To: design team
Subject: kick-off, six-axis collaborative robot arm

We sell automation equipment from a catalogue to small workshops, colleges and test labs. They want an arm that loads a machine or tends a test rig beside people, and that their own technician can mend. We need a six-axis collaborative robot arm for them, 2,000 a year.

What it must do:
- Carry 5 kg, gripper included and reckoned at the tool face, at a reach of 886.5 mm from the shoulder axis to the last joint's axis.
- Turn every joint at least 150° each way from the upright arm, except where its own links would meet.
- Reach 130°/s at the three joints nearest the base, and 160°/s at the other three.
- Come back to a taught point within ±0.1 mm.
- Hold itself when the power fails. From standstill, the tool at full reach may sink by 25 mm at most. One person with hand tools must be able to free any joint without power.
- Weigh no more than 27 kg, so that two people can lift it onto its stand.
- Be protected to IP54.

What it must fit:
- Our cabinet: 48 V DC, 200 W mean, and a CAN bus, all in one cable with an M24 × 1.5 circular plug. No cable may hang outside the arm between base and tool.
- Grippers: an ISO 9409-1-50-4-M6 face, and beside it an eight-pin M8 socket that gives 24 V at 0.8 A.
- Our stand: a flat top with four M8 threads on a 146 mm circle, and two 8 mm dowels on the same circle, each midway between two threads. The foot stays inside a 200 mm circle; the connector may overhang.

Service: a technician swaps a faulty joint on site with hand tools. Our customers keep few spares, so the fewer kinds of joint the better.

---

**What the weight asks of each joint**

The payload alone puts 5 × 9.81 × 0.8865 = 43 N m on the shoulder. With the arm's own weight I estimate 102 N m at the shoulder, 44 at the elbow and 8.5 at the first wrist joint. The shoulder therefore needs twelve times the torque of the first wrist joint, and the elbow five times.

**Two sizes of joint**

Six different joints would mean six kinds of spare. A single size fails on weight: a large module comes to about 4.5 kg and a small one to 1.4, so large ones in the wrist would add 3.1 × 9.81 × (0.784 + 0.784 + 0.8865) = 75 N m at the shoulder, 177 in all against a rating of 125. I use three large and three small modules of one layout. Each is a T, with a turning flange at one end of the barrel, a cap at the other and a fixed coupling face on a side branch. The links follow: 408 + 376 + 102.5 = 886.5 mm.

**A forearm beside the upper arm**

With both links in one plane, the forearm would strike the upper arm before 150° of bend. The forearm therefore lies 121.5 mm to the side, and its tube passes the upper arm's collars with 121.5 − 37.5 − 58 = 26 mm to spare. Near full fold the wrist meets the upper arm, and the controller has to stop the joint there.

**Gear and motor**

A planetary gear with 3 arcminutes of backlash would let the tool move 0.8 mm at full reach. A strain-wave gear avoids that backlash, and its hollow centre takes the wires.

The large joints have size 25 at 121:1, and 150°/s needs 3,025 rpm. The 1.6 N m motor gives 1.6 × 121 × 0.7 = 135.5 N m, so I rate the joint at 125 and allow 207 at the peak, under the gear's 217. The small joints have size 14 at 101:1. Their motor gives 0.32 × 101 × 0.7 = 22.6 N m; the rating is 14 and the peak 34, under the gear's 36. The crossed-roller bearing in each gear unit carries the link.

The front motor bearing sits in a plate that centres in the gear itself, with 0.015 mm of play on the radius, so no fit of the casting lies between them. The rear bearing locates the shaft endwise.

An error of 0.1 mm at full reach is 0.78° at the motor, so a magnetic disc on the motor shaft measures the fine angle. A second disc, on the output's wire tube, only tells which turn the motor is in.

**A brake that catches, then slips**

A plain friction brake must be pulled off against its whole spring, here 150 N. I let a pin drop into a four-toothed wheel instead; its spring has 1.5 N, and a small solenoid draws it back. A wheel fixed to the shaft would pass the whole shock to the gear, so this one slips between two linings at 1.35 to 1.8 N m. A large joint then holds at least 1.35 × 121 = 163 N m. Driven back through the gear it sees at most 1.8 × 121 / 0.7 = 311, under the gear's limit of 395. A small joint holds 22 and sees 42 at most, against 70. With the cap off, a finger draws the pin back by a tab.

**Couplings reached through a 5 mm seam**

The gear stands close behind the flange, so a 14 mm screw cannot be put in from there. Ten hexagon screws stand in the fixed face beforehand. The flange passes over their heads by keyholes, twists 8° (10° on the small size) and is tightened through the seam with a spanner 4 mm thick. M4 at 4 N m gives about 5 kN, and 10 × 5 kN × 0.15 × 50 mm = 375 N m of friction, above the 311. Ten M3 hold about 115 N m. A radial screw fixes the angle. A sliding ring and a rubber band then close the seam.

**Links and foot**

The upper arm is an 86 mm aluminium tube with a 4 mm wall, bonded and pinned into two screwed collars. At its turned end, less the pin holes, 311 N m gives 27 MPa. At 4 N m the collars' eight M4 screws would hold only 300 N m in twist, so they need class 12.9 and 5 N m, for 375; neither is specified yet. The forearm is a 75 mm tube with thick ends for its screws. A cast elbow bend makes the sideways step. The foot is 172 mm across and carries the cable socket on a boss, clear of its flange.

**Wires that twist**

Slip rings would add wear and length for joints that never turn full circle. Power and CAN pass through each output tube instead and are gripped at its flange and at the drive board, so the wires between take the twist of ±175° and the terminals see none. Power wires are AWG16 as far as the elbow and AWG20 from there.

**Processes at 2,000 arms**

Each piece that we make for a module is needed 6,000 times a year. That pays for dies: housings and bearing plates are die-cast in A380, then bored, and caps are moulded in PC-ABS. Foot and elbow bend, at 2,000, are thick-walled and gravity die cast in A356. Flanges, collars and tool end are turned from 6061, and shafts from C45. Flat brake parts are blanked. Gears, motors, solenoids, bearings, shaft seals and connectors are bought.

**Assembly and repair**

Each module is built and run in on the bench: motor and gear from the front, then rear plate, flange, brake, code discs and boards. The arm goes up from the foot, with the wires fed through at every coupling, and the caps go on last. To swap a module, the technician props up the arm, takes off the caps, disconnects the bus, pushes band and ring back, loosens ten screws at each coupling, takes out the locating screws and twists. The locating screws come out last because they keep the arm's weight from twisting a loose coupling open. The upper arm's two ends have eight socket screws each instead.

**Checked against the memo**

- Reach: met, 886.5 mm.
- Payload: met at the tool face by the motors and gears, rated 125 N m against 102 at the shoulder and 14 against 8.5 at the wrist. The tipping load on the gears' crossed rollers is still to be checked. The shoulder's 102 N m is above the gear's long-life rating of about 87, so the arm does not suit endless running at full stretch; the buyer must still give the working cycle, from which the gear's life is to be worked out.
- Travel: met, ±175° at each joint, cut short by the controller where links meet. On a wide stand, its top stops the shoulder short of 150°, so the buyer must still tell us the stand's width. There are no hard stops, so the wires depend on the controller too; before release, each joint needs one just past 175°.
- Speed: met by the motors, 150 and 180°/s against 130 and 160; those need 2,693 rpm at most, and 500 W at 1.6 N m or 100 W at 0.32 comes at 2,984.
- Repeatability: to be tested; I expect ±0.05 mm.
- Power failure: the holding is met, with 163 N m against 102 at the shoulder; the sinking is missed. If every pin lands on a tooth, the joints move one tooth pitch, 0.74° (large) or 0.89° (small), and the tool sinks about 21 mm. Any slip of the brakes as they catch adds to that: the shoulder's 11.5 mm of fall gives 11.5 × 102 / (163 − 102) = 19 mm more, or 6 if its brake holds 311 N m, so 27 to 40 mm even without the other joints' slip. Before release, each drive needs a capacitor that lets it short its motor when the power fails at standstill, just until the joint has crept onto its tooth; at speed the short would add to the brake's torque and overload the gear. Still to be worked out are how long a joint creeps, what charge its controller and gate drivers need for that time, and how they stay live once the 12 V converter has locked out. The sinking must then be tested.
- Freeing a joint: met, but the arm must be propped up and a cap taken off first.
- Mass: estimated at 24 kg, within the 27; to be weighed.
- IP54: to be tested. Caps, seams and cable socket have seals. Water could still creep in round the cap screws and the tool socket's thread, so each cap screw has a 1 mm rubber washer under its head, and the socket an O-ring under its hexagon.
- Supply: 48 V and CAN in one cable with an M24 × 1.5 plug, met. The 200 W mean is to be tested.
- No outside cables: met.
- Tool face and M8 socket: met, with four M6 on a 50 mm circle and eight pins. The socket's 24 V supply is to be tested under load.
- Stand: met, with four M8 bolt holes and two dowel holes on the 146 mm circle; the foot's boss reaches 90 mm from the axis, within the 100 allowed.
- Service: met with two kinds of module; the elbow's differs only by two grommets. The CAN plugs go on after the wires are threaded, so a swap may mean fitting new ones, and the arm then needs calibrating. Work on a brake means taking off both code discs; flats bring them back to the same angle.
- Work beside people: to be tested. Contact is sensed from the motor currents alone, as there are no torque sensors. At 150°/s the tool moves at 2.3 m/s, so the speed that keeps a blow within ISO/TS 15066 has to be worked out first.
- Volume: the processes suit 2,000 a year.

Before boards are ordered, the encoder chips' track positions need checking on their data sheets. The model still lacks the drives' capacitors and the joints' hard stops.

design.py (build123d, millimetres) builds the pieces and their assembly, and ends with product, the parts list, where each made piece names the folder of its shop programs. Its other words: bodies: what moves as one, the first standing still; joins: how the copies of a body hold; joints: a tree, each at 0 in the pose drawn; stops: copies that meet at the end of a range; couples: gears, screws, belts and cables; order: each copy with the way it comes from, and how far; show: about six seconds of the product at work; stands: false if it is held, hung or bolted down; mounted: what a wall, door or bench holds; edge: stands at a table's edge; yearly: how many are made in a year; spec: the ratings, loads, sizes and flows of such a product; drives: what moves each axis; tools: tool points with their payload; unit: two parts of one bought reducer or screw; harnesses: wires and cables with their ends, holds and runs, cut to length. Part 1 of 3:

FILE: design.py
import math
from functools import cache

from build123d import *


# ---------------------------------------------------------------- axes
SHOULDER_HEIGHT = 122
UPPER_ARM, FOREARM = 408, 376
ELBOW_OFFSET = 121.5  # upper arm to forearm
TOOL_OFFSET = 94  # wrist 2 to the tool face
TRAVEL = 175  # each module, each way from the upright arm; the controller stops elbow and wrist 1 sooner where links would meet
POSE = {"base": -4.5, "shoulder": 9.5, "elbow": 104, "wrist 1": 56.5, "wrist 2": 17, "wrist 3": -30}

PITCH = {2: 0.4, 2.5: 0.45, 3: 0.5, 4: 0.7, 6: 1, 8: 1.25}
CLEAR = {2: 2.4, 2.5: 2.9, 3: 3.4, 4: 4.5, 8: 9}
SLIP, EASY, BOND = 0.02, 0.05, 0.04  # play on the radius: pilots, couplings, glue lines
JOURNAL, PRESS, RUN = 0.005, 0.01, 0.012  # on the radius of ground faces: over for a bearing (m5), over for a pressed hub, under in a bush (f7)
EDGE_BREAK = 0.3  # of cut edges that a hand meets
SEAT, CENTRING = 0.006, 0.015  # mean play on the radius: a bearing in its H7 seat, an h7 spigot in the gear's H6 register; SLIP is H7/h7

# ---------------------------------------------------------------- joint modules
# A module's axis is z, with the output toward -z and the cap toward +z; its side branch points along +x from z = 0.
RIM_DEPTH = 5  # of the rim that centres a flange
KEY_HEIGHT, KEY_SLOT, KEY_DEPTH, KEY_SPOT = 2.2, 3.2, 7, 6.5  # locating screw: above the coupling face, slot, thread, spot face
RIM_SLANT = 14
CORE_DRAFT, POCKET_DRAFT, PLATE_DRAFT = 1.2, 1.5, 4
CAST_STOCK = 0.5
GASKET, GASKET_ROOM = 1.5, 1  # foam under a cap: free, and squeezed by a third
CAP_WASHER, CAP_WASHER_ROOM = 1, 0.8  # rubber under a cap screw's head: free, and squeezed by a fifth
CAM_GAP, TUBE_SEAL = 1.7, 3  # from flange to wave generator, and the width of the lip seal in its bore
BAND_STRETCH, BAND_SQUEEZE = 0.5, 0.6  # a moulded band is this much smaller in radius, and longer, than its seat
RING_LAP = 0.5  # of the sliding ring on the housing's nose; pushed right back, it leaves the whole seam open for the spanner
LIP_GAP, LIP, LIP_STEP = 0.1, 0.8, 0.3  # a flange's lip: clear of the rim, its thickness, and the step that centres the sliding ring
SPANNER_LANE = 5
RING_TRACK = RIM_DEPTH + LIP_GAP + LIP  # from the coupling face
HEAD_SEAT = RING_TRACK + LIP_STEP  # the washers' tops
NOSE = LIP_STEP + SPANNER_LANE + RING_LAP  # of a housing: as long as the sliding ring
GEAR_RELIEF, GEAR_BRIM, GEAR_SPIGOT = 0.1, 3, (3, 1.5)  # the bore ahead of the gear's seat; the hat's brim; the front plate's spigot: wide, high
PLATE_PIN, PLATE_PIN_LENGTH = 2, 6  # it clocks the front plate on the gear
RETAINER, RETAINER_NIP = 1.2, 0.1  # the rear bearing's clamp ring, and how far the bearing stands proud under it
LINING = 0.5  # on each face of the brake wheel
BRAKE_WASHERS, BRAKE_WAVES, BRAKE_SHIM = 2, 3, 0.5  # nested washers; the shim is picked from 0.1 to 1 until the slip torque measures right
TOOTH_HALF, TOOTH_UNDERCUT = 8, 0.4  # degrees: half of a brake tooth at its tip, and how far its root stands back from the pin
PIN_GAP, RELEASE_TAB, RELEASE_GRIP = 0.6, 0.8, 4  # drawn pin to tooth tip; the tab's thickness, and its height over the drive board
RELEASE_WIDTH, TAB_PLAY, TAB_CHEEK = 3, 0.1, 1.2  # the tab's blade; play and thickness of the cheeks that guide its root
SOLENOID_DROP = 2.5  # of its bosses under the others
ARMATURE_STEP, PLUNGER_PLAY = 0.8, 0.1  # on the radius: the armature over the brake pin, and the plunger in its solenoid
POLE_CONE, POLE_LAND, POLE_PLAY = 20, 0.4, 0.05  # the armature's point: half its angle, the flat that it stops on, and its play in the pole
SPACER_ANGLES = (30, 150, 270)
BRAKE_ANGLE, BRAKE_PLUG_ANGLE, MOTOR_LEAD_ANGLE = 90, 122, 245
ENCODER_BOARD, BOARD, BOARD_GAP = 1, 1.6, 8
ENCODER_CHIPS, TRACK_PITCH = {1.28: "iC-MU", 1.5: "iC-MU150"}, 3.6  # by the pole width that they read; from master to nonius track
MOTOR_LEADS = "WVU"  # from pin 1 on
ENCODER_LEADS = {"+5V": "red", "GND": "black", "SCK": "yellow", "MISO": "green", "MOSI": "blue", "CS_MOTOR": "white", "CS_OUTPUT": "grey"}


class Module:
    """The sizes that follow from those of a module."""

    def __init__(m):
        m.mouth = -m.front - NOSE
        m.face = m.mouth - SPANNER_LANE - HEAD_SEAT  # the output flange's face
        m.keyhole_plate = HEAD_SEAT - m.washer
        m.ring_r = m.band_r + 1.4  # outside of the sliding ring and of the lip that it runs on
        m.side = Plane((m.branch - RIM_DEPTH, 0, 0), x_dir=(0, 0, 1), z_dir=(1, 0, 0)).location  # the branch's face
        m.gear_front = m.face + m.flange_centre
        m.gear_back = m.gear_front + m.gear_length
        m.register_r = m.spline_r - 1  # the bore of the hat's brim
        m.cam_z = m.gear_front + CAM_GAP
        m.rib_front = m.gear_back + m.web
        m.seal_z = m.gear_back + 1
        m.spring_z = m.seal_z + m.seal_width + 0.5
        m.front_bearing = m.spring_z + m.wave_spring
        m.deck = m.rib_back + m.bearing_width + m.web  # top of the rear plate's bosses
        m.hub_top = m.rib_back + m.bearing_width + 2
        m.retainer_screw_r, m.retainer_r = m.bearing_r + 2.5, m.bearing_r + 6
        m.solenoid_z = m.deck - SOLENOID_DROP
        m.pin_z = m.solenoid_z + m.solenoid[2] / 2
        m.star_z = m.pin_z - m.star_thickness / 2
        m.guide_r = m.star_r + PIN_GAP
        m.lining_r = m.star_root - 1
        m.pressure_z = m.star_z + m.star_thickness + LINING
        m.shim_z = m.pressure_z + m.pressure_plate + m.brake_spring
        m.clip_z = m.shim_z + BRAKE_SHIM
        m.encoder_z = m.deck + m.spacer
        m.code_top = m.encoder_z - 1.5
        m.shaft_end = m.code_top - 4.5
        m.board_z = m.encoder_z + ENCODER_BOARD + BOARD_GAP
        m.post_top = m.deck + m.post
        m.plug_r = m.lead_r + 2.5  # of the motor's and the brake's plug
        m.rib_angles = [(k + 0.5) * 360 / m.ribs for k in range(m.ribs)]


class Large(Module):
    name = "Large"
    r, nose_r, branch_r, blend = 60, 59.2, 58, 3  # barrel, barrel ahead of its arched step, branch, fillet between them
    front, branch, bevel = 60.5, 68, 2
    step_z, arch, arch_lift = -62, 27.5, 5  # the step: under the branch, and how much higher on the flanks and on the back
    rim_z, cap_top, cap_r, cap_wall, cap_edge, cap_draft = 46, 78, 57.5, 2.5, 6, 2.5
    band_r, spigot_r, flange_centre = 57.2, 55.5, 10
    washer_d, washer = 8, 0.8  # a coupling screw's captive washer: ISO 10673, type S
    bolt, bolt_r, bolt_length, bolt_thread, keyhole, twist = 4, 50, 14, 10.5, 8.5, 8
    bolt_angles = (15, 45, 75, 105, 135, 195, 225, 255, 285, 315)
    face_angles = tuple(range(15, 360, 30))  # the branch's threads, which serve a flange or a collar
    boss = (6.2, 7.6)  # a screw boss's width at the ring and at the rim
    face_rings, face_rib, face_depth, face_turn, pocket_corner, window = (19, 41), 2.6, 32, 15, 1.8, 15
    # Strain-wave unit, hat type, size 25
    gear_r, spline_r, cup_r, gear_length, tooth_width, ratio = 55, 42.5, 31.5, 34, 10, 121
    gear_screw_r, gear_screw_length, flange_screw_r, flange_screw_length = 51, 35, 38.5, 12
    flange_screw_angles = tuple(angle for angle in range(0, 360, 18) if angle % 90)
    ribs, rib_width, rib_back, wall, web = 12, 6.8, 20, 4.8, 4
    stator_r, rotor_r, stack, end_turns = 47, 28, (-13, 9), 6
    shaft_r, shaft_bore, cam_seat_r, rotor_seat_r = 12.5, 15, 11, 14
    bearing, bearing_r, bearing_split, bearing_width, wave_spring, waves = "6805", 18.5, 14.4, 7, 1, 4
    seal_r, seal_width, clip_groove, clip = 16, 4, 11.95, 1.2  # circlip groove to DIN 471
    tube_r, tube_bore_r, hub_r, hub_screw_r, grommet_bore = 7, 5.5, 16, 12.6, 5.2
    star_r, star_root, star_thickness, star_teeth = 23, 19, 2, 4
    # 150 N on two linings of friction 0.3 to 0.4: the wheel slips at 1.35 to 1.8 N m. The joint holds 163 N m or more against 102 of weight,
    # and, driven back through a gear of 70%, takes 311 at most, under the gear's limit of 395
    brake_spring, brake_strip, brake_preload, brake_washer_r, shim_r = 1.3, 0.4, 0.8, 16.5, 17.5
    pressure_plate, tail_flat = 1.5, 1
    solenoid, solenoid_r, pin_d, stroke = (20, 16, 13), 30.5, 4, 3.2  # frame: long, wide, high
    guide, guide_bush_d = (6, 14), 7  # the lug that carries the brake pin: long, wide
    code_r, spacer_r, spacer, post, post_r, board_r = (13.5, 21), 32, 20, 40, 49, 52
    motor_code, output_code = (32, 1.5, "inner"), (32, 1.28, "outer")  # a disc's master track: pole pairs, pole width
    post_angles, plate_screw_angles = (45, 135, 225, 315), (75, 165, 255, 345)
    lead_r, lead_window, encoder_plug, socket_x, socket_y = 36, (15, 11), 335, 27, 5.5


class Small(Module):
    name = "Small"
    r, nose_r, branch_r, blend = 38.5, 37.8, 37.5, 4
    front, branch, bevel = 42, 48.5, 0
    step_z, arch, arch_lift = -43, 16.5, 5
    rim_z, cap_top, cap_r, cap_wall, cap_edge, cap_draft = 33, 61, 37.6, 2, 1.5, 1.5
    band_r, spigot_r, flange_centre = 36.4, 35.5, 8
    washer_d, washer = 6, 0.6
    bolt, bolt_r, bolt_length, bolt_thread, keyhole, twist = 3, 31, 12, 8, 6.8, 10
    bolt_angles = face_angles = (30, 60, 90, 120, 150, 210, 240, 270, 300, 330)
    boss = (5.4, 6.4)
    face_rings, face_rib, face_depth, face_turn, pocket_corner, window = (12, 25), 1.8, 18, 0, 1.2, 13
    # Strain-wave unit, hat type, size 14
    gear_r, spline_r, cup_r, gear_length, tooth_width, ratio = 35, 25, 18, 23.5, 6, 101
    gear_screw_r, gear_screw_length, flange_screw_r, flange_screw_length = 32, 25, 22, 10
    flange_screw_angles = (15, 75, 105, 165, 195, 255, 285, 345)
    ribs, rib_width, rib_back, wall, web = 8, 6, 14, 3.6, 3
    stator_r, rotor_r, stack, end_turns = 28.5, 15, (-10, 5), 5
    shaft_r, shaft_bore, cam_seat_r, rotor_seat_r = 7.5, 11, 7, 8.5
    bearing, bearing_r, bearing_split, bearing_width, wave_spring, waves = "6802", 12, 8.95, 5, 1, 3
    seal_r, seal_width, clip_groove, clip = 10.5, 3, 7.15, 1  # circlip groove to DIN 471
    tube_r, tube_bore_r, hub_r, hub_screw_r, grommet_bore = 5, 3.5, 13.5, 10.2, 3.6
    star_r, star_root, star_thickness, star_teeth = 15.5, 12.5, 1.5, 4
    # 38 N on two linings of friction 0.3 to 0.4: the wheel slips at 0.22 to 0.29 N m. The joint holds 22 N m or more against 8.5 of weight,
    # and, driven back through a gear of 70%, takes 42 at most, under the gear's limit of 70
    brake_spring, brake_strip, brake_preload, brake_washer_r, shim_r = 0.9, 0.2, 0.5, 10.5, 10.5
    pressure_plate, tail_flat = 0.8, 0.6
    # At full speed a gap is open for 3.5 ms; 0.26 N brings the pin onto a square flank in that time, and its spring has 0.6
    solenoid, solenoid_r, pin_d, stroke = (12, 11, 9), 20, 3, 2.5
    guide, guide_bush_d = (3.5, 10), 5
    code_r, spacer_r, spacer, post, post_r, board_r = (11.5, 18), 22.5, 16, 32, 31.5, 34
    motor_code, output_code = (32, 1.28, "inner"), (16, 1.5, "inner")
    post_angles, plate_screw_angles = (60, 180, 300), (22.5, 157.5, 202.5, 337.5)
    lead_r, lead_window, encoder_plug, socket_x, socket_y = 22.5, (12, 7.6), 325, 17, 3.9


LARGE, SMALL = Large(), Small()
CAP_SKIRT, CAP_BEAD, RIM_BEAD = 1.2, 1.8, 0.4
GROOVE_PITCH, GROOVE_WIDTH, GROOVE_DEPTH, GROOVES, SCREW_LAND = 6.5, 2.4, 0.9, 16, 6.5  # large cap
PANEL_GROOVES, PANEL_HALF, PANEL_FLARE = range(5, 10), 24, 5.5  # the grooves that its name panel breaks; half its narrow side, and more for each groove
FACET_FROM, FACET_SLOPE, CROWN_LEDGE, CROWN_HEIGHT = 23, 17, 2.2, 2.5  # small cap
HUB_DISC, HUB_LENGTH, HUB_SCREW_ANGLES = 2.5, 8, (0, 90, 180, 270)
BUSH_LENGTH, SHAFT_FLAT, FLAT_END, RELIEF_WIDTH, RELIEF_DEPTH = 10, 0.5, 3, 1.1, 0.2
DISC_STEP, DISC_SEAT, DISC_FLAT, DISC_SCREW = 0.4, 4.5, 0.3, 3  # the wire tube's shoulder, seat and flat for its code disc; a disc's set screw
BOSS_SPOT, BOSS_THREAD = 8, 4.6  # the spot faces on the rear plate's bosses, and the depth of its M2 threads
FACE_GROOVE = (26.3, 1, 0.3)  # round the screws in a wrist flange's face: radius, wide, deep
BRIDGE_X, BRIDGE_Y, BRIDGE_WIDTH, BRIDGE_PLATE = (-40, -33, -25, -3), -20, 20, 4  # heat bridge: toe, upright from and to, tip
BRIDGE_SCREWS, GAP_PAD, GAP_PAD_ROOM = 7, 1.5, 1.2  # between its screws; its pad free, and squeezed by a fifth
WRIST_OUTLET = (0, 28)  # the large drive board's fused terminal

# ---------------------------------------------------------------- foot
FOOT_R, FOOT_HEIGHT, NECK_R, FOOT_DRAFT = 86, 22, 59.5, 2
FOOT_BOLT_R, FOOT_BOLT_ANGLES, FOOT_DOWEL_ANGLES = 73, (45, 135, 225, 315), (90, 270)
FOOT_SPOT, FOOT_SPOT_DEPTH, FOOT_DOWEL = 18, 1.2, 8  # spot faces to DIN 974-1 for M8 bolts on ISO 7089 washers
FOOT_BOLT_LENGTH, FOOT_WASHER = 35, (4.2, 8, 1.6)  # the washer's radii and thickness
FOOT_BOLT_REACH = FOOT_BOLT_LENGTH - FOOT_WASHER[2] - (FOOT_HEIGHT - FOOT_SPOT_DEPTH)  # into the stand
FOOT_FACE = SHOULDER_HEIGHT + LARGE.face
FOOT_WELL_R, FOOT_FLOOR, FOOT_POCKET, FOOT_POCKET_R, FOOT_RIB = 40, 8, 12, (49, 78), 14
BOSS_END, BOSS_WIDTH, BOSS_TOP, BOSS_CORNER = 88, 38, 44, 3
EARTH_BOSS, EARTH_THREAD, INLET_THREAD = Pos(8, 18, FOOT_FLOOR + 6), 8.5, 7
INLET_Z, INLET_BORE, INLET_FLANGE, INLET_SCREWS, PLUG_LENGTH = 24, 22, 33, 26, 68
INLET_GASKET, INLET_GAP = 1, 0.8  # rubber under the socket: free, and squeezed by a fifth

# ---------------------------------------------------------------- links
ARM_R, ARM_BORE_R, ARM_SPIGOT_R = 43, 39, 41.5  # bore and spigot
LINK_PIN, LINK_PIN_LENGTH = 3, 16  # spring pins, which clock the links' ends and carry their torque
ARM_PIN_Z, ARM_PIN_ANGLES = 3, (45, 135, 225, 315)  # under the housing's rim
LABEL_Z, LABEL_LENGTH, LABEL_ANGLE, LABEL_ARC, LABEL = 108, 70, 180, 100, 0.2  # the rating label on the upper arm
COLLAR_HEIGHT, COLLAR_MOUTH, COLLAR_GRIP = 31, 7, 8
COLLAR_ANGLES = (15, 75, 105, 165, 195, 255, 285, 345)
ELBOW_REACH, ELBOW_WALL, ELBOW_RINGS = 70, 7, (14, 11)  # wall and rings
ELBOW_DROP = ELBOW_OFFSET + LARGE.face
ELBOW_BORES = (43, 24)
ELBOW_LAND_R, ELBOW_LAND = 37.2, 2.5  # round the forearm's end
ELBOW_END = Plane((ELBOW_REACH - RIM_DEPTH, 0, -ELBOW_DROP), x_dir=(0, -1, 0), z_dir=(1, 0, 0)).location
WRIST = Pos(FOREARM, 0, -ELBOW_DROP) * Rot(0, 180, 0)  # wrist 1's module, from the elbow's coupling
FOREARM_R, FOREARM_BORE_R, FOREARM_WALL = 37.5, 28, 4  # bore at the ends and wall between them
FOREARM_BUTT, FOREARM_RAMP = 10, 12  # the length of the thick ends, and of their run-out
PLUG_HEAD, PLUG_GRIP, PLUG_THREAD, PLUG_NECK_R, PLUG_BORE_R = 7, 3.6, 8, 26, 20
PLUG_PLATE = RIM_DEPTH - SMALL.washer  # the washers' tops are level with the rim
ARM_SPAN = UPPER_ARM - 2 * (LARGE.branch - RIM_DEPTH)  # between the coupling faces
FOREARM_SPAN = FOREARM - ELBOW_REACH - SMALL.branch + 2 * RIM_DEPTH

# ---------------------------------------------------------------- tool end, from its coupling face
TOOL_R, TOOL_RING, TOOL_RING_BORE_R = 37.5, 7, 23
TOOL_FACE = -(TOOL_OFFSET + SMALL.face)
TOOL_SCREW_R, TOOL_SCREW_ANGLES, TOOL_SCREW_DEPTH = 32, tuple(range(15, 360, 30)), 6
TOOL_PIN, TOOL_PIN_DEPTH = Pos(TOOL_SCREW_R, 0, -TOOL_RING), 9.5  # it clocks the tool face to axis 6, and bears 100 N m in shear
REGISTER_R, REGISTER, RECESS_R, RECESS, TOOL_BOLT_R = 31.5, 6, 15.75, 6, 25  # ISO 9409-1-50-4-M6
TOOL_BOLT_ANGLES, TOOL_BOLT_DEPTH, TOOL_DOWEL_DEPTH = (45, 135, 225, 315), 8, 7
TOOL_ROOM_R, TOOL_LEDGE, TOOL_BOARD_R, TOOL_BOARD_SCREW_R = 28.5, -22, 27, 23.5
TOOL_BOARD_SCREW_ANGLES, TOOL_BOARD_SCREW_DEPTH = (20, 110, 250), 5.5
TOOL_SOCKET_Z, TOOL_SOCKET_SEAT = -15.5, 36.5
TOOL_GLAND_R, TOOL_GLAND, TOOL_CORD = 5.2, 0.75, 1  # the recess under the tool socket's hexagon: radius and depth; its O-ring's thickness
TOOL_RELIEF, TOOL_RELIEF_D, TOOL_RELIEF_DEPTH = Pos(21, 0, TOOL_LEDGE), 10, 2.5  # in the ledge, under the power plug's pins
TOOL_PLUGS = {"power": (16, 0), "CAN": (17, -9), "tool": (-11, -14)}
TOOL_LEADS = {"GND": "white", "+24V": "brown", "DIO1": "green", "DIO2": "yellow", "DIO0": "grey", "DIO3": "pink", "AI1": "blue", "AI0": "red"}


# ================================================================ features that many pieces share
def tan(degrees):
    return math.tan(math.radians(degrees))


def polar(r, angle, z=0):
    return (r * math.cos(math.radians(angle)), r * math.sin(math.radians(angle)), z)


def circle_of(r, angles, z=0, down=False):
    """Places round the z axis; with down, their own z points the other way."""
    return [Rot(0, 0, a) * Pos(r, 0, z) * Rot(180 * down, 0, 0) for a in angles]


def half_section(corners):
    """A sketch through (r, z) corners; a third number chamfers that corner, or rounds it if negative."""
    with BuildSketch(Plane.XZ) as sketch:
        Polygon(*[corner[:2] for corner in corners], align=None)
        for r, z, size in (corner for corner in corners if len(corner) == 3):
            vertex = sketch.vertices().sort_by_distance((r, z, 0))[0]
            chamfer(vertex, size) if size > 0 else fillet(vertex, -size)
    return sketch.sketch


def turned(corners):
    with BuildPart() as piece:
        revolve(half_section(corners), Axis.Z)
    return piece.part


def ring(inner, outer, low, high):
    return turned([(inner, low), (outer, low), (outer, high), (inner, high)])


def d_bore(r, flat, z=0):
    """A round with a flat toward +x."""
    with BuildSketch(Plane.XY.offset(z)) as sketch:
        Circle(r)
        with Locations((flat, 0)):
            Rectangle(r, 2 * r, align=(Align.MIN, Align.CENTER), mode=Mode.SUBTRACT)
    return sketch.sketch


def drill_depth(d, depth):
    """How deep the tap drill's full diameter goes under a thread of that depth."""
    return depth + 2 * PITCH[d]


@cache
def tapped(d, depth):
    """A blind tapped hole from z = 0 downward, with its core hole and drill point."""
    core, end = (d - PITCH[d]) / 2, drill_depth(d, depth)
    return turned([(0, 0), (0, -end - core * tan(20)), (core, -end), (core, -depth), (d / 2, -depth), (d / 2, 0)])


def sink_across(d):
    return 2.24 * d + 0.2


def countersunk(d, depth):
    """Clearance for an ISO 10642 screw whose head lies 0.1 under z = 0."""
    head, hole = sink_across(d) / 2, CLEAR[d] / 2
    return turned([(0, 0), (0, -depth), (hole, -depth), (hole, hole - head), (head, 0)])


def broken_mouth(d):
    """The chamfer round a hole that opens at z = 0."""
    return turned([(0, 0), (0, -2 * EDGE_BREAK), (d / 2 - EDGE_BREAK, -2 * EDGE_BREAK), (d / 2 + EDGE_BREAK, 0)])


def coupling_recess(m):
    """What is cut from the fixed half of a coupling: the rim's face and bore, and the locating screw's slot."""
    with BuildPart() as cut:
        revolve(half_section([(0, 0), (m.spigot_r, 0), (m.spigot_r, RIM_DEPTH, 0.4), (m.r + 1, RIM_DEPTH),
                              (m.r + 1, RIM_DEPTH + 3), (0, RIM_DEPTH + 3)]), Axis.Z)
        with Locations((m.spigot_r + 2, 0, KEY_HEIGHT - KEY_SLOT / 2)):
            Box(6, KEY_SLOT, RIM_DEPTH, align=(Align.CENTER, Align.CENTER, Align.MIN))
    return cut.part


def keyholes(m):
    """Each screw head passes a round opening, and a short twist takes its shank to the end of the slot."""
    with BuildSketch() as sketch:
        for angle in m.bolt_angles:
            with BuildLine(mode=Mode.PRIVATE) as path:
                CenterArc((0, 0), m.bolt_r, angle, m.twist)
            SlotArc(path.edge(), CLEAR[m.bolt])
        with Locations(*[polar(m.bolt_r, angle + m.twist) for angle in m.bolt_angles]):
            Circle(m.keyhole / 2)
    return sketch.sketch


def key_place(r):
    """The locating screw's line, at radius r of a coupling."""
    return Pos(r, 0, KEY_HEIGHT) * Rot(0, 90, 0)


def rim_plane(m, rise=0):
    """The slanted plane on which the cap meets the housing."""
    return Plane((0, 0, m.rim_z + rise), x_dir=(1, 0, tan(RIM_SLANT)), z_dir=(-tan(RIM_SLANT), 0, 1))


def along_rim(r):
    return r / math.cos(math.radians(RIM_SLANT))


def slanted(m, rows):
    """A round body through (radius, rise) rows that lie parallel to the rim."""
    with BuildPart() as body:
        for r, rise in rows:
            with BuildSketch(rim_plane(m, rise)):
                Ellipse(along_rim(r), r)
        loft(ruled=True)
    return body.part


# ================================================================ housing
def arched_step(m):
    """The skin that is missing ahead of the step, which rises in an arch on both flanks of the barrel."""
    def rise(angle):
        return m.arch * math.sin(math.radians(angle)) ** 2 + m.arch_lift * math.sin(math.radians(angle / 2)) ** 2

    def loop(r, z, arched=False):
        return Wire(Edge.make_spline([Vector(polar(r, a, z + arched * rise(a))) for a in range(0, 360, 10)], periodic=True, parameters=list(range(37))))

    start = m.step_z
    behind = Solid.make_loft([loop(m.nose_r - 2, start - 20), loop(m.nose_r - 0.4, start - 0.6, arched=True),
                              loop(m.nose_r + 2, start + 3, arched=True), loop(m.nose_r + 3, 0)], ruled=True)
    with BuildPart() as skin:
        add(ring(m.nose_r, m.nose_r + 1.6, start - 15, -5))
        add(behind, mode=Mode.SUBTRACT)
    return skin.part


@cache
def housing_skin(m):
    """The outside of the casting: a barrel and a branch, blended, with a bead round the slanted rim."""
    with BuildPart() as skin:
        with BuildSketch(Plane.XY.offset(m.mouth - CAST_STOCK).rotated((0, 0, 180))):
            Circle(m.r)
        extrude(amount=m.cap_top - m.mouth)
        with BuildSketch(Plane((0, 0, 0), x_dir=(0, 0, 1), z_dir=(1, 0, 0))):
            Circle(m.branch_r)
        extrude(amount=m.branch + CAST_STOCK)
        fillet(skin.edges().filter_by(GeomType.BSPLINE), m.blend)
        add(arched_step(m), mode=Mode.SUBTRACT)
        if m.bevel:  # it brings the barrel down to the band
            ahead, behind = m.mouth - 2 * CAST_STOCK, m.bevel - m.front
            revolve(half_section([(m.ring_r, ahead), (m.r + 2, ahead), (m.r + 2, behind), (m.nose_r + 0.1, behind), (m.ring_r, -m.front)]),
                    Axis.Z, mode=Mode.SUBTRACT)
        add(slanted(m, [(m.r - 0.3, -5.5), (m.r + RIM_BEAD, -3), (m.r + RIM_BEAD, 1)]))
        add(slanted(m, [(m.r + CAP_BEAD + 0.4, 0), (m.r + 12, 6), (m.r + 12, 70)]), mode=Mode.SUBTRACT)
    return skin.part


def core_r(m, z):
    """The cast wall's inside radius behind the gear."""
    return m.r - m.wall + (z - m.rib_front) * tan(CORE_DRAFT)


@cache
def rear_core(m):
    """The room for motor and boards. Its ribs carry the stator and take screws at both ends"""
    low, high, far = m.rib_front - CAST_STOCK, m.rib_back + CAST_STOCK, m.cap_top + 30
    grow = (high - low) * tan(CORE_DRAFT)
    with BuildPart() as core:
        revolve(half_section([(0, low), (core_r(m, low), low), (core_r(m, far), far), (0, far)]), Axis.Z)
        with BuildSketch(Plane.XY.offset(low)):
            with Locations(*circle_of(m.stator_r - 1.3 - grow, m.rib_angles)):
                RectangleRounded(20, m.rib_width + 2 * grow, 1 + grow, align=(Align.MIN, Align.CENTER))
        extrude(amount=high - low, taper=CORE_DRAFT, mode=Mode.SUBTRACT)
    return core.part


def front_core(m):
    mouth, end = m.mouth, m.rib_front - CAST_STOCK
    return turned([(0, mouth - 40), *((m.gear_r - 0.3 - (z - mouth) * tan(CORE_DRAFT), z) for z in (mouth - 40, end)), (0, end)])


@cache
def branch_pockets(m):
    """Pockets between the two rings and twelve ribs of the branch's face, and the opening for the wires."""
    outer, reach = m.spigot_r - 1.2, m.face_rings[1] - m.face_rib / 2
    throat, axis = m.window / 2 + 0.8, m.branch - RIM_DEPTH + CAST_STOCK
    with BuildPart() as pockets:
        with BuildSketch() as cells:
            Circle(outer)
            for r in m.face_rings[::-1]:
                Circle(r + m.face_rib / 2, mode=Mode.SUBTRACT)
                Circle(r - m.face_rib / 2)
            for angle in range(m.face_turn, 360, 30):
                start = m.face_rings[abs((angle + 180) % 360 - 180) <= 30]
                with Locations(*circle_of(start, [angle])):
                    Rectangle(outer, m.face_rib, align=(Align.MIN, Align.CENTER), mode=Mode.SUBTRACT)
            flank = [(m.face_rings[1], m.boss[0] / 2), (m.spigot_r, m.boss[1] / 2)]
            with Locations(*circle_of(0, m.face_angles)):
                Polygon(*[(x, -y) for x, y in flank], *flank[::-1], align=None, mode=Mode.SUBTRACT)
            with BuildSketch(mode=Mode.SUBTRACT):
                Rectangle(2 * outer, 2 * (throat + m.face_rib), align=(Align.MIN, Align.CENTER))
                Circle(m.face_rings[1], mode=Mode.INTERSECT)
                Circle(m.face_rings[0], mode=Mode.SUBTRACT)
            with BuildSketch():
                Rectangle(2 * outer, 2 * throat, align=(Align.MIN, Align.CENTER))
                Circle(reach, mode=Mode.INTERSECT)
            fillet([v for v in cells.vertices() if math.hypot(v.X, v.Y) > m.face_rings[0]], m.pocket_corner)
        extrude(amount=m.face_depth, taper=POCKET_DRAFT)
        with Locations((0, 0, axis)):
            Cylinder(m.r, 4 * m.r, rotation=(0, -90, 0), mode=Mode.SUBTRACT)
        with BuildSketch():
            with Locations((-m.window / 4, 0)):
                RectangleRounded(reach + m.window / 4 - 1.5, m.window, 3, align=(Align.MIN, Align.CENTER))
        extrude(amount=axis - m.r + m.wall + 1.5, taper=POCKET_DRAFT)
        revolve(half_section([(0, 0), (0, -40), (m.spigot_r + 1.4, -40), (m.spigot_r - 0.6, 0)]), Axis.Z)
    return m.side * Pos(0, 0, CAST_STOCK) * Rot(180, 0, 0) * pockets.part


def housing_bores(m):
    """Gear seat, stator seat and the rear plate's pilot, all H7, bored from the front in one clamping.
    The gear's seat is short and lies behind its rollers; ahead of it the bore is relieved, so the thin nose touches nothing."""
    land, relief = m.gear_back - m.gear_length / 4, m.gear_r + GEAR_RELIEF
    return [(m.stator_r - 1, m.rib_back + 1), (m.stator_r - 1, m.stack[1]), (m.stator_r, m.stack[1]), (m.stator_r, m.rib_front, 0.4),
            (m.gear_r, m.rib_front), (m.gear_r, land), (relief, land - 0.5), (relief, m.mouth, 0.3), (m.band_r, m.mouth, 0.2), (m.band_r, -m.front),
            (m.r + 2, -m.front)]


def gear_screw_seat(m):
    return m.gear_front + m.tooth_width + 1


def gear_thread(m):
    return m.gear_screw_length - (m.rib_front - gear_screw_seat(m)) + 1.2


def plate_screw_length(m):
    return 2 * m.bolt + 4


def plate_thread(m):
    return plate_screw_length(m) - m.web + 1.2


def housing(m):
    with BuildPart() as piece:
        add(housing_skin(m))
        add(rear_core(m), mode=Mode.SUBTRACT)
        revolve(half_section([(0, m.rib_back + 1), *housing_bores(m), (m.r + 2, m.mouth - 2), (0, m.mouth - 2)]), Axis.Z, mode=Mode.SUBTRACT)
        add(ring(0, core_r(m, m.rib_back) - 0.2, m.rib_back, m.rib_back + 2), mode=Mode.SUBTRACT)
        with Locations(*circle_of(m.gear_screw_r, m.rib_angles, m.rib_front, down=True)):
            add(tapped(m.bolt, gear_thread(m)), mode=Mode.SUBTRACT)
        with Locations(*circle_of(m.gear_screw_r, m.plate_screw_angles, m.rib_back)):
            add(tapped(m.bolt, plate_thread(m)), mode=Mode.SUBTRACT)
        with Locations(m.side):
            add(coupling_recess(m), mode=Mode.SUBTRACT)
            with Locations(*circle_of(m.bolt_r, m.face_angles)):
                add(tapped(m.bolt, m.bolt_thread), mode=Mode.SUBTRACT)
        add(branch_pockets(m), mode=Mode.SUBTRACT)
    return piece.part


# ================================================================ cap
def cap_dome(m, inset):
    """The cap's cup, or with inset the room in it. The small one has a raised crown, and a facet on each flank."""
    def wall(z):
        return m.cap_r - inset + (m.cap_top - z) * tan(m.cap_draft)

    top, edge = m.cap_top - inset - GROOVE_DEPTH * (inset > 0 and m is LARGE) / 2, -max(m.cap_edge - inset, 0.8)
    ledge = top - CROWN_HEIGHT
    shoulder = [(wall(top), top, edge)] if m is LARGE else [(wall(ledge), ledge, edge), (wall(ledge) - CROWN_LEDGE, ledge), (wall(top) - CROWN_LEDGE - 0.2, top, -0.8)]
    with BuildPart() as dome:
        revolve(half_section([(0, 0), (wall(0), 0), *shoulder, (0, top)]), Axis.Z)
        if m is SMALL:
            for side in (1, -1):
                split(bisect_by=Plane((0, side * FACET_FROM, top), z_dir=(0, side * tan(FACET_SLOPE), 1)), keep=Keep.BOTTOM)
    return dome.part


def cap_grooves(m):
    """They run across the cap, and stop short of the screws and of the name panel, which widens toward the branch."""
    screw = polar(m.post_r, m.post_angles[0])[0]
    with BuildSketch(Plane.XY.offset(m.cap_top + 0.1)) as grooves:
        for k in range(GROOVES):
            x, panel = (k - (GROOVES - 1) / 2) * GROOVE_PITCH, PANEL_HALF + (k - PANEL_GROOVES[0]) * PANEL_FLARE
            reach = screw - SCREW_LAND if abs(abs(x) - screw) < SCREW_LAND else m.r
            for start, end in ((-reach, -panel), (panel, reach)) if k in PANEL_GROOVES else ((-reach, reach),):
                with Locations((x, (start + end) / 2)):
                    SlotOverall(end - start, GROOVE_WIDTH, rotation=90)
    return grooves.sketch


def cap_screw_seat(m):
    """The pocket's floor, on which the screw's rubber washer lies."""
    return m.post_top + m.bolt - CAP_WASHER_ROOM


@cache
def cap_skin(m):
    bead = m.r + CAP_BEAD
    with BuildPart() as skin:
        add(cap_dome(m, 0))
        add(slanted(m, [(bead + 0.05, -CAP_SKIRT - 1), (bead - 0.1, 1.2), (bead - 0.6, 2.4), (m.r - 2, 5)]))
        split(bisect_by=rim_plane(m, -CAP_SKIRT), keep=Keep.TOP)
        if m is LARGE:
            extrude(cap_grooves(m), -GROOVE_DEPTH - 0.1, taper=10, mode=Mode.SUBTRACT)
            with Locations(*circle_of(m.post_r, m.post_angles, cap_screw_seat(m))):
                Cone(5, 5.4, 6, align=(Align.CENTER, Align.CENTER, Align.MIN), mode=Mode.SUBTRACT)
        else:
            with BuildSketch(Plane.XY.offset(m.cap_top + 1)):
                with Locations(*circle_of(m.post_r + 5, m.post_angles)):
                    SlotCenterToCenter(10, 7.4)
            extrude(amount=cap_screw_seat(m) - m.cap_top - 1, taper=4, mode=Mode.SUBTRACT)
    return skin.part


@cache
def cap_room(m):
    """The inside, with a boss over each post, a ledge for the gasket, and a skirt that laps the housing's rim."""
    with BuildPart() as room:
        add(cap_dome(m, m.cap_wall))
        with BuildSketch(Plane.XY.offset(m.cap_top)):
            with Locations(*circle_of(m.post_r + 6, m.post_angles)):
                SlotCenterToCenter(12, 3.6 * m.bolt)
        extrude(amount=m.post_top - m.cap_top, taper=4, mode=Mode.SUBTRACT)
        add(slanted(m, [(m.r + RIM_BEAD + 0.45, -4), (m.r + RIM_BEAD + 0.2, GASKET_ROOM)]))
    return room.part


def cap_holes(m):
    with BuildPart() as pins:
        with Locations(*circle_of(m.post_r, m.post_angles, m.post_top)):
            Cylinder(CLEAR[m.bolt] / 2, cap_screw_seat(m) - m.post_top, align=(Align.CENTER, Align.CENTER, Align.MIN))
    return pins.part


def cap(m):
    with BuildPart() as piece:
        add(cap_skin(m))
        add(cap_room(m), mode=Mode.SUBTRACT)
        add(cap_holes(m), mode=Mode.SUBTRACT)
    return piece.part


def cap_gasket_radii(m):
    """Across the rim, inside and outside."""
    return round(core_r(m, m.rim_z + m.r * tan(RIM_SLANT)) + 0.4, 1), m.r + RIM_BEAD


def cap_gasket(m):
    """Closed-cell EPDM at its free thickness, half of the squeeze on each face; its adhesive back sticks on the housing's rim"""
    inner, outer = cap_gasket_radii(m)
    with BuildPart() as piece:
        with BuildSketch():
            Ellipse(along_rim(outer), outer)
            Ellipse(along_rim(inner), inner, mode=Mode.SUBTRACT)
        extrude(amount=GASKET)
    return piece.part


# ================================================================ output flange and seam
def flange_section(m):
    """From the coupling face: spigot, lip, and the pilot round the gear's circular spline.
    The lip roofs the rim's slot and the locating screw, and is the sliding ring's unbroken track."""
    pilot, under, step = m.flange_centre + 2, RIM_DEPTH + LIP_GAP, m.band_r - 0.1
    return [(m.hub_r, 0, 0.3), (m.spigot_r - EASY, 0, 0.4), (m.spigot_r - EASY, under), (m.ring_r, under), (m.ring_r, RING_TRACK),
            (step, RING_TRACK), (step, HEAD_SEAT), (m.spline_r + 1, HEAD_SEAT), (m.spline_r + 1, pilot, 0.2), (m.spline_r, pilot, 0.3),
            (m.spline_r, m.flange_centre), (m.tube_r + 2, m.flange_centre, 0.3), (m.tube_r + 2, HUB_DISC, 0.4), (m.hub_r, HUB_DISC)]


def washer_track(m):
    """The radii between which the coupling screws' washers lie sunk."""
    return m.bolt_r - m.keyhole / 2 - 0.15, m.bolt_r + m.keyhole / 2 + 0.15


def flange(m):
    with BuildPart() as piece:
        revolve(half_section(flange_section(m)), Axis.Z)
        add(ring(*washer_track(m), m.keyhole_plate, HEAD_SEAT), mode=Mode.SUBTRACT)
        extrude(keyholes(m), m.keyhole_plate, mode=Mode.SUBTRACT)
        if m is SMALL:
            r, wide, deep = FACE_GROOVE
            add(ring(r - wide / 2, r + wide / 2, 0, deep), mode=Mode.SUBTRACT)
        with Locations(*circle_of(m.flange_screw_r, m.flange_screw_angles, down=True)):
            CounterBoreHole(CLEAR[m.bolt] / 2, m.bolt, m.bolt + 0.4, m.flange_centre)
        with Locations(*circle_of(m.hub_screw_r, HUB_SCREW_ANGLES)):
            Hole(1)
        add(key_place(m.spigot_r) * tapped(3, KEY_DEPTH), mode=Mode.SUBTRACT)
    return piece.part


def sliding_ring_section(m):
    """Its whole end face runs on the flange's lip, and the band seals on the other. The bore has draft both ways from the gates in its middle"""
    low, high = m.face + RING_TRACK, m.mouth + RING_LAP
    return [(m.band_r + 0.2, low), (m.ring_r, low), (m.ring_r - 0.07, high), (m.band_r + 0.16, high), (m.band_r + 0.13, (low + high) / 2)]


def band_section(m):
    """As moulded, 50 Shore A. Stretched onto the housing's nose, it presses the sliding ring onto the flange's lip."""
    low, high, bore = m.mouth + RING_LAP - BAND_SQUEEZE / 2, BAND_SQUEEZE / 2 - m.front, m.band_r - BAND_STRETCH
    return [(bore, low), (m.band_r + 1.3, low), (m.band_r + 1.3, high), (bore, high)]


def tube_hub_section(m):
    return [(m.tube_bore_r, 0, 0.3), (m.hub_r - 0.2, 0, 0.3), (m.hub_r - 0.2, HUB_DISC, 0.4), (m.tube_r + 2 - SLIP, HUB_DISC),
            (m.tube_r + 2 - SLIP, HUB_LENGTH, 0.3), (m.tube_r + BOND, HUB_LENGTH, 0.3), (m.tube_r + BOND, 2), (m.tube_bore_r, 2)]


def tube_hub(m):
    with BuildPart() as piece:
        revolve(half_section(tube_hub_section(m)), Axis.Z)
        with Locations(*circle_of(m.hub_screw_r, HUB_SCREW_ANGLES, down=True)):
            add(countersunk(2, HUB_DISC), mode=Mode.SUBTRACT)
    return piece.part


def wire_tube_section(m, stock=0):
    """stock: what is left for grinding."""
    end, journal, seat = m.code_top + 1 - m.face - 2, m.tube_r - RUN + stock, m.tube_r - DISC_STEP - RUN + stock
    return [(m.tube_bore_r, 0, 0.3), (journal, 0, 0.3 + stock), (journal, end - DISC_SEAT, 0.15 + stock), (seat, end - DISC_SEAT),
            (seat, end, 0.2 + stock), (m.tube_bore_r, end, 0.5)]


def tube_flat(m):
    return m.tube_r - DISC_STEP - DISC_FLAT


def wire_tube(m):
    """It shields the wires from the rotor, and brings the output's angle back to the code disc, which has a shoulder and a flat.
    The seal's track is hardened; it is ground for seal, bush and disc, and its mouth is chamfered for the wires"""
    section = wire_tube_section(m)
    with BuildPart() as piece:
        revolve(half_section(section), Axis.Z)
        with Locations((tube_flat(m), 0, section[3][1])):
            Box(5, 20, 20, align=(Align.MIN, Align.CENTER, Align.MIN), mode=Mode.SUBTRACT)
    return piece.part


def grommet(m, bus=None):
    """It grips the bus at the output flange. bus: the size of module whose wires pass through it, if not its own."""
    bore = (bus or m).grommet_bore / 2
    return turned([(bore, -1.5), (m.tube_bore_r, -1.5), (m.tube_r, 0), (m.tube_bore_r + 0.3, 0), (m.tube_bore_r + 0.3, 3, 0.8), (bore, 3)])


def board_grommet(m, bus=None):
    """It lines the drive board's hole and grips the bus, so that the joint's twist stays in the wire tube and spares the terminals."""
    bore, hole, low, high = (bus or m).grommet_bore / 2, m.tube_r + 1, -1, BOARD + 1
    return turned([(bore, low, -0.8), (hole + 0.8, low, 0.6), (hole + 0.8, 0), (hole + 0.1, 0), (hole + 0.1, BOARD), (hole + 0.8, BOARD),
                   (hole + 0.8, high, -0.6), (bore, high, -0.8)])


# ================================================================ motor shaft and its plates
def cam_shoulder(m):
    return m.gear_front + m.tooth_width + 6


def motor_shaft_section(m, stock=0):
    """stock: what is left on the journals and the cam's seat for grinding. The circlip lies on the groove's rear flank."""
    start, bore, journal, cam = m.cam_z + TUBE_SEAL, m.shaft_bore / 2, m.shaft_r + JOURNAL + stock, m.cam_seat_r + PRESS + stock
    shoulder, collar, seat = m.front_bearing + m.bearing_width, m.stack[0] - 2.5, m.rotor_seat_r - BOND
    tail, slid = m.rib_back + m.bearing_width + 1, m.shaft_r - SLIP
    return [(bore, start), (cam, start, 0.3 + stock), (cam, cam_shoulder(m)), (journal, cam_shoulder(m), 0.15 + stock),
            (journal, shoulder), (seat, shoulder), (seat, collar), (seat + 1.5, collar), (seat + 1.5, m.stack[0]), (seat, m.stack[0]),
            (seat, m.rib_back, 0.3), (journal, m.rib_back), (journal, tail - 1), (slid, tail), (slid, m.clip_z - 0.1), (m.clip_groove, m.clip_z - 0.1),
            (m.clip_groove, m.clip_z + m.clip), (slid, m.clip_z + m.clip), (slid, m.shaft_end, 0.3),
            (bore + 0.5, m.shaft_end, 0.3), (bore + 0.5, m.shaft_end - BUSH_LENGTH), (bore, m.shaft_end - BUSH_LENGTH)]


def shaft_reliefs(m):
    """(radius, from, to) where the wheel runs out at the shoulders of the cam's seat and of both journals."""
    return [(r - RELIEF_DEPTH, z, z + RELIEF_WIDTH) for r, z in ((m.cam_seat_r, cam_shoulder(m) - RELIEF_WIDTH),
                                                                 (m.shaft_r, m.front_bearing + m.bearing_width - RELIEF_WIDTH), (m.shaft_r, m.rib_back))]


def motor_shaft(m):
    """Hollow; the wave generator is pressed on, and a flat drives it. The seal's track is hardened.
    A second flat, behind the brake wheel, keys the pressure plate and the code disc."""
    with BuildPart() as piece:
        revolve(half_section(motor_shaft_section(m)), Axis.Z)
        for r, low, high in shaft_reliefs(m):
            add(ring(r, r + 2 * RELIEF_DEPTH, low, high), mode=Mode.SUBTRACT)
        with Locations((m.cam_seat_r - SHAFT_FLAT, 0, cam_shoulder(m) - FLAT_END)):
            Box(5, 20, 20, align=(Align.MIN, Align.CENTER, Align.MAX), mode=Mode.SUBTRACT)
        with Locations((m.shaft_r - m.tail_flat, 0, m.pressure_z - LINING)):
            Box(5, 20, 20, align=(Align.MIN, Align.CENTER, Align.MIN), mode=Mode.SUBTRACT)
    return piece.part

def front_plate_section(m):
    """It shuts the grease in, and seats the lip seal and the front bearing, which floats on a wave spring.
    A spigot centres it in the gear itself, and its rim is clear of the housing, so no fit of the casting lies between gear and bearing."""
    top, hub, seat, rim = m.front_bearing + m.bearing_width, m.bearing_r + 2.5, m.bearing_r + SEAT, m.gear_r - 2 * GEAR_RELIEF
    root = hub + (top - m.rib_front) * tan(PLATE_DRAFT)
    spigot, inner, tip = m.register_r - CENTRING, m.register_r - GEAR_SPIGOT[0], m.gear_back - GEAR_SPIGOT[1]
    return [(m.shaft_r + 1, m.gear_back), (inner - 0.3, m.gear_back), (inner, tip), (spigot, tip, 0.3), (spigot, m.gear_back),
            (rim, m.gear_back, 0.3), (rim, m.rib_front, 0.5), (root, m.rib_front, -1), (hub, top, 0.3), (seat, top, 0.3), (seat, m.spring_z),
            (m.seal_r, m.spring_z, 0.3), (m.seal_r, m.seal_z), (m.shaft_r + 1, m.seal_z)]


def plate_pin(m):
    """Between two gear screws, on the face where gear and front plate meet."""
    return Pos(m.gear_screw_r, 0, m.gear_back)


def front_plate(m):
    with BuildPart() as piece:
        revolve(half_section(front_plate_section(m)), Axis.Z)
        with Locations(*circle_of(m.gear_screw_r, m.rib_angles, m.rib_front)):
            Hole(CLEAR[m.bolt] / 2, m.web + 1)
        with Locations(plate_pin(m)):
            Hole(PLATE_PIN / 2)
    return piece.part


def solenoid_screws(m):
    long, wide, _ = m.solenoid
    return [Rot(0, 0, BRAKE_ANGLE) * Pos(m.solenoid_r + long / 3, side * (wide / 2 + 2.6), m.solenoid_z) for side in (1, -1)]


def retainer_screws(m, z):
    return circle_of(m.retainer_screw_r, SPACER_ANGLES, z, down=True)


def pin_line(m, r):
    """The brake pin's line at radius r, with z outward."""
    return Rot(0, 0, BRAKE_ANGLE) * Pos(r, 0, m.pin_z) * Rot(0, 90, 0)


def guide_top(m):
    return m.pin_z + m.guide_bush_d / 2 + 2


def bridge_screws(rise=0):
    return [Pos((BRIDGE_X[0] + BRIDGE_X[1]) / 2, BRIDGE_Y + side * BRIDGE_SCREWS / 2, LARGE.rib_back + LARGE.web + rise) for side in (1, -1)]


def rear_plate_bosses(m):
    """Places and thread of the bosses for cap posts, board spacers and solenoid."""
    return [(circle_of(m.post_r, m.post_angles, m.deck), m.bolt), (circle_of(m.spacer_r, SPACER_ANGLES, m.deck), 2.5), (solenoid_screws(m), 2)]


def rear_plate_seats(m):
    """The turned side: seat on the ribs, pilot, the retainer's recess, and the bore of the rear bearing.
    The plate is tightened last, with the gear turning slowly, so that the wave generator centres the shaft within the pilot's play."""
    pilot, bore, floor = m.stator_r - 1 - SLIP, m.bearing_r + SEAT, m.rib_back + m.bearing_width
    recess, mouth = m.retainer_r + 0.3, m.rib_back + RETAINER_NIP
    return [(m.gear_r + 1, m.rib_back), (pilot, m.rib_back), (pilot, m.rib_back - 1.5, 0.4), (recess, m.rib_back - 1.5, 0.2), (recess, mouth),
            (bore, mouth, 0.3), (bore, floor), (m.bearing_split + 0.5, floor)]


@cache
def rear_plate_casting(m):
    under, parting, top = m.rib_back - 1.5 - CAST_STOCK, m.rib_back + m.web, m.hub_top
    seat, floor, lean = m.rib_back - CAST_STOCK, m.rib_back + m.bearing_width - CAST_STOCK, tan(PLATE_DRAFT)
    hub, eye = m.bearing_r + 2.5, m.bearing_split + 0.8
    with BuildPart() as casting:
        revolve(half_section([(m.bearing_r - 0.3, seat), (m.retainer_r - 0.3, seat), (m.retainer_r - 0.1, under),
                              (m.stator_r - 0.6, under), (m.stator_r - 0.4, seat), (m.gear_r - 0.1, seat),
                              (m.gear_r + 0.2, parting), (hub + (top - parting) * lean, parting, -0.8), (hub, top), (eye + 0.25, top), (eye, floor),
                              (m.bearing_r - 0.3 - (floor - seat) * lean, floor)]), Axis.Z)
        for places, d in [*rear_plate_bosses(m), (circle_of(m.retainer_screw_r, SPACER_ANGLES, top - CAST_STOCK), 2)]:
            high = places[0].position.Z + CAST_STOCK - parting
            with Locations(*[place * Pos(0, 0, CAST_STOCK) for place in places]):
                Cone(d / 2 + 1.5 + high * lean, d / 2 + 1.5, high, align=(Align.CENTER, Align.CENTER, Align.MAX))
        # The lug that takes the brake pin's side load, and its buttress to the hub
        for start, end, wide, high in ((m.guide_r, m.guide_r + m.guide[0], m.guide[1], guide_top(m)), (m.bearing_r, m.guide_r + 2, m.guide[1] - 3, top)):
            with BuildSketch(Plane.XY.offset(high)):
                with Locations(*circle_of(start, [BRAKE_ANGLE])):
                    RectangleRounded(end - start, wide, 1, align=(Align.MIN, Align.CENTER))
            extrude(amount=parting - high, taper=-POCKET_DRAFT)
        if m is LARGE:  # cored from below
            with BuildSketch(Plane.XY.offset(under)):
                with Locations(*circle_of(m.guide_r + 1, [BRAKE_ANGLE])):
                    RectangleRounded(m.guide[0], m.guide[1] - 6, 2)
            extrude(amount=top - 2.5 - under, taper=POCKET_DRAFT, mode=Mode.SUBTRACT)
        with BuildSketch(Plane.XY.offset(under)):
            with Locations(*circle_of(m.lead_r, [MOTOR_LEAD_ANGLE])):
                RectangleRounded(*m.lead_window, 1.5, rotation=90)
            with Locations((m.stator_r - 2.5, 0)):
                RectangleRounded(20, m.window + 1, 2, align=(Align.MIN, Align.CENTER))
        extrude(amount=parting - under, taper=PLATE_DRAFT, mode=Mode.SUBTRACT)
    return casting.part


def rear_plate(m):
    with BuildPart() as piece:
        add(rear_plate_casting(m))
        seats = rear_plate_seats(m)
        revolve(half_section([*seats, (0, seats[-1][1]), (0, m.rib_back - 5), (seats[0][0], m.rib_back - 5)]), Axis.Z, mode=Mode.SUBTRACT)
        for places, d in rear_plate_bosses(m):
            with Locations(*places):
                Cylinder(BOSS_SPOT / 2, 1, align=(Align.CENTER, Align.CENTER, Align.MIN), mode=Mode.SUBTRACT)
                if d > 2:
                    Hole(d / 2)
                else:
                    add(tapped(d, BOSS_THREAD), mode=Mode.SUBTRACT)
        with Locations(*retainer_screws(m, m.rib_back + RETAINER_NIP)):
            add(tapped(2, BOSS_THREAD), mode=Mode.SUBTRACT)
        with Locations(pin_line(m, m.guide_r + m.guide[0] / 2)):
            Cylinder(m.guide_bush_d / 2, m.guide[0] + 2, mode=Mode.SUBTRACT)
        if m is LARGE:
            with Locations(*bridge_screws()):
                Hole(1.5)
        with Locations(*circle_of(m.gear_screw_r, m.plate_screw_angles, m.deck)):
            Hole(CLEAR[m.bolt] / 2)
    return piece.part


def retainer_bore(m):
    return 2 * m.bearing_split + 2


def bearing_retainer(m):
    """It clamps the rear bearing's outer ring against the plate's shoulder, so that this bearing takes the gear's thrust both ways."""
    with BuildPart() as piece:
        with BuildSketch():
            Circle(m.retainer_r)
            Circle(retainer_bore(m) / 2, mode=Mode.SUBTRACT)
        extrude(amount=RETAINER)
        with Locations(*retainer_screws(m, 0)):
            Hole(CLEAR[2] / 2)
    return piece.part


def heat_bridge_section():
    """(x, z) of an extrusion that stands on the rear plate and reaches over the encoder board."""
    (toe, back, front, tip), low, high = BRIDGE_X, LARGE.rib_back + LARGE.web, LARGE.board_z - GAP_PAD_ROOM
    return [(toe, low), (front, low), (front, high - BRIDGE_PLATE), (tip, high - BRIDGE_PLATE), (tip, high), (back, high),
            (back, low + BRIDGE_PLATE), (toe, low + BRIDGE_PLATE)]


def make_heat_bridge():
    """It takes the 4 W of a large drive's transistors and shunts to the housing, at 2.5 K/W with its pad."""
    with BuildPart() as piece:
        with BuildSketch(Plane.XZ.offset(-BRIDGE_Y)):
            Polygon(*heat_bridge_section(), align=None)
        extrude(amount=BRIDGE_WIDTH / 2, both=True)
        with Locations(*bridge_screws()):
            Hole(CLEAR[3] / 2)
    return piece.part


def make_gap_pad():
    """At its free thickness, half of the squeeze on each face."""
    with BuildPart() as piece:
        with Locations((BRIDGE_X[1], BRIDGE_Y, LARGE.board_z - GAP_PAD_ROOM / 2)):
            Box(BRIDGE_X[3] - BRIDGE_X[1], BRIDGE_WIDTH, GAP_PAD, align=(Align.MIN, Align.CENTER, Align.CENTER))
    return piece.part


def lead_grommet(m):
    """It lines the rear plate's window for the motor's leads, with a lip on each side."""
    (long, wide), low, high = m.lead_window, m.rib_back - 1.5, m.rib_back + m.web
    with BuildPart() as piece:
        for more, start, end in ((1.2, low - 0.8, low), (-0.8, low, high), (0.3, high, high + 0.8)):
            with BuildSketch(Plane.XY.offset(start)):
                RectangleRounded(wide + more, long + more, 1.5 + more / 2)
                RectangleRounded(wide - 2.4, long - 2.4, 1.5, mode=Mode.SUBTRACT)
            extrude(amount=end - start)
    return piece.part


# ================================================================ brake
def brake_collar_section(m):
    """It is bonded to the shaft against the rear bearing's inner ring, and the brake wheel's front lining runs on its head."""
    low, bore, under = m.rib_back + m.bearing_width, m.shaft_r + 0.05, m.hub_top + 0.6
    return [(bore, low, 0.2), (m.bearing_split - 0.1, low), (m.bearing_split - 0.1, under), (m.lining_r, under),
            (m.lining_r, m.star_z - LINING, 0.2), (bore, m.star_z - LINING)]


def brake_wheel_corners(m):
    """(x, y, radius) round the teeth. They are undercut: a tip bears square on the pin's side, and cannot push it out."""
    pitch, tip = 360 / m.star_teeth, 0.4 * m.star_thickness
    at_root, at_tip = (math.degrees(math.asin(m.pin_d / 2 / r)) for r in (m.star_root, m.star_r))
    root = TOOTH_HALF + at_tip - at_root - TOOTH_UNDERCUT
    tooth = [(m.star_root, -root, 0.8), (m.star_r, -TOOTH_HALF, tip), (m.star_r, TOOTH_HALF, tip), (m.star_root, root, 0.8),
             *((m.star_root, root + (pitch - 2 * root) * k / 4, 5) for k in (1, 2, 3))]
    return [(*polar(r, k * pitch + angle)[:2], corner) for k in range(m.star_teeth) for r, angle, corner in tooth]


def brake_wheel_bore(m):
    return 2 * m.shaft_r + 0.2


def brake_wheel(m):
    """It slips between its linings when the pin drops in at speed, and so spares the gear."""
    with BuildPart() as piece:
        with BuildSketch() as outline:
            Polygon(*[corner[:2] for corner in brake_wheel_corners(m)], align=None)
            for x, y, radius in brake_wheel_corners(m):
                fillet(outline.vertices().sort_by_distance((x, y, 0))[0], radius)
            Circle(brake_wheel_bore(m) / 2, mode=Mode.SUBTRACT)
        extrude(amount=m.star_thickness)
    return piece.part


def brake_lining(m):
    return ring(brake_wheel_bore(m) / 2 + 0.1, m.lining_r, 0, LINING)


def pressure_plate_bore(m):
    """Its radius, and the distance of its flat."""
    return m.shaft_r + EASY, m.shaft_r - m.tail_flat + EASY


def pressure_plate(m):
    """Keyed to the shaft by its flat, it brings the wave washers' force onto the rear lining, so that nothing slips on the washers."""
    with BuildPart() as piece:
        with BuildSketch():
            Circle(m.lining_r)
        extrude(amount=m.pressure_plate)
        extrude(d_bore(*pressure_plate_bore(m)), m.pressure_plate, mode=Mode.SUBTRACT)
    return piece.part


def pole_face(m):
    """Where the plunger's armature stops inside the coil, from the frame's inner end."""
    return 0.75 * m.solenoid[0]


def tail_r(m):
    """The plunger's non-magnetic tail, which passes the pole and carries the release tab."""
    return m.pin_d / 4


def pole_cone(m, r, play=0):
    """(r, z) corners of the armature's point from radius r on, or with play those of its seat in the pole."""
    land = tail_r(m) + POLE_LAND + play
    return [(r, pole_face(m) - (r - land) / tan(POLE_CONE)), (land, pole_face(m))]


def tab_root(m):
    """The release tab's width between the cheeks."""
    return m.pin_d + 2


def solenoid(m):
    """Open-frame pull solenoid along x, on its foot plate, with a conical pole for the long stroke; its return spring is inside.
    Two cheeks on the frame's end guide the release tab over the whole stroke, so that the pin cannot turn."""
    long, wide, high = m.solenoid
    mouth, bore, tail = (r + PLUNGER_PLAY for r in (m.pin_d / 2, m.pin_d / 2 + ARMATURE_STEP, tail_r(m)))
    with BuildPart() as piece:
        Box(long, wide, high, align=(Align.MIN, Align.CENTER, Align.MIN))
        with Locations((long / 2, 0, 1)):
            Box(long - 2.4, wide - 2, high, align=(Align.CENTER, Align.CENTER, Align.MIN), mode=Mode.SUBTRACT)
        with Locations((long / 2, 0, high / 2)):
            Cylinder(high / 2 - 0.6, long, rotation=(0, 90, 0))
        with Locations((long, 0, 0)):
            with GridLocations(0, tab_root(m) + 2 * TAB_PLAY + TAB_CHEEK, 1, 2):
                Box(m.stroke + RELEASE_TAB, TAB_CHEEK, high, align=(Align.MIN, Align.CENTER, Align.MIN))
        with Locations(Pos(0, 0, high / 2) * Rot(0, 90, 0)):
            add(turned([(0, 0), (mouth, 0), (mouth, 1.2), (bore, 1.2), *pole_cone(m, bore, POLE_PLAY), (tail, pole_face(m)), (tail, long), (0, long)]),
                mode=Mode.SUBTRACT)
        with BuildSketch():
            with Locations((long / 3, 0)):
                SlotCenterToCenter(wide + 5.2, 4.8, rotation=90)
                with GridLocations(0, wide + 5.2, 1, 2):
                    Circle(CLEAR[2] / 2, mode=Mode.SUBTRACT)
        extrude(amount=1)
    return piece.part


def brake_pin(m):
    """The solenoid's hardened push rod, from its tip. Drawn back, its armature lies on the pole; dropped, its tab lies on the frame.
    With the cap off, a finger draws it back by the tab, and the joint can be moved without power."""
    r, frame = m.pin_d / 2, m.solenoid_r - m.guide_r
    armature, tail, rise = frame + m.stroke + 1.5, frame + m.solenoid[0] + m.stroke, m.board_z + BOARD + RELEASE_GRIP - m.pin_z
    cone = [(x, frame + z) for x, z in pole_cone(m, r + ARMATURE_STEP)]
    with BuildPart() as piece:
        revolve(half_section([(0, 0), (r, 0, 0.3), (r, armature), (r + ARMATURE_STEP, armature), *cone, (tail_r(m), frame + pole_face(m)),
                              (tail_r(m), tail), (0, tail)]), Axis.Z)
        with BuildSketch(Plane.XY.offset(tail)):
            RectangleRounded(m.solenoid[2], tab_root(m), 0.5)
            RectangleRounded(rise, RELEASE_WIDTH, 1, align=(Align.MAX, Align.CENTER))
        extrude(amount=RELEASE_TAB)
    return piece.part


def pin_bush(m):
    """It has less play than the coil, which therefore takes no side load."""
    bore, outer = m.pin_d / 2 + 0.03, m.guide_bush_d / 2 + PRESS
    return turned([(bore, 0), (outer, 0, 0.3), (outer, m.guide[0]), (bore, m.guide[0], 0.3)])


def brake_shim(m):
    """DIN 988."""
    return ring(m.shaft_r + 0.05, m.shim_r, 0, BRAKE_SHIM)


def circlip(m):
    """DIN 471."""
    with BuildPart() as piece:
        with BuildSketch():
            Circle(m.shaft_r + 2.5)
            Circle(m.clip_groove, mode=Mode.SUBTRACT)
            Rectangle(30, 2, align=(Align.MIN, Align.CENTER), mode=Mode.SUBTRACT)
        extrude(amount=m.clip)
    return piece.part


# ================================================================ bought units of a module
def race_r(m):
    return m.spline_r + 2.5
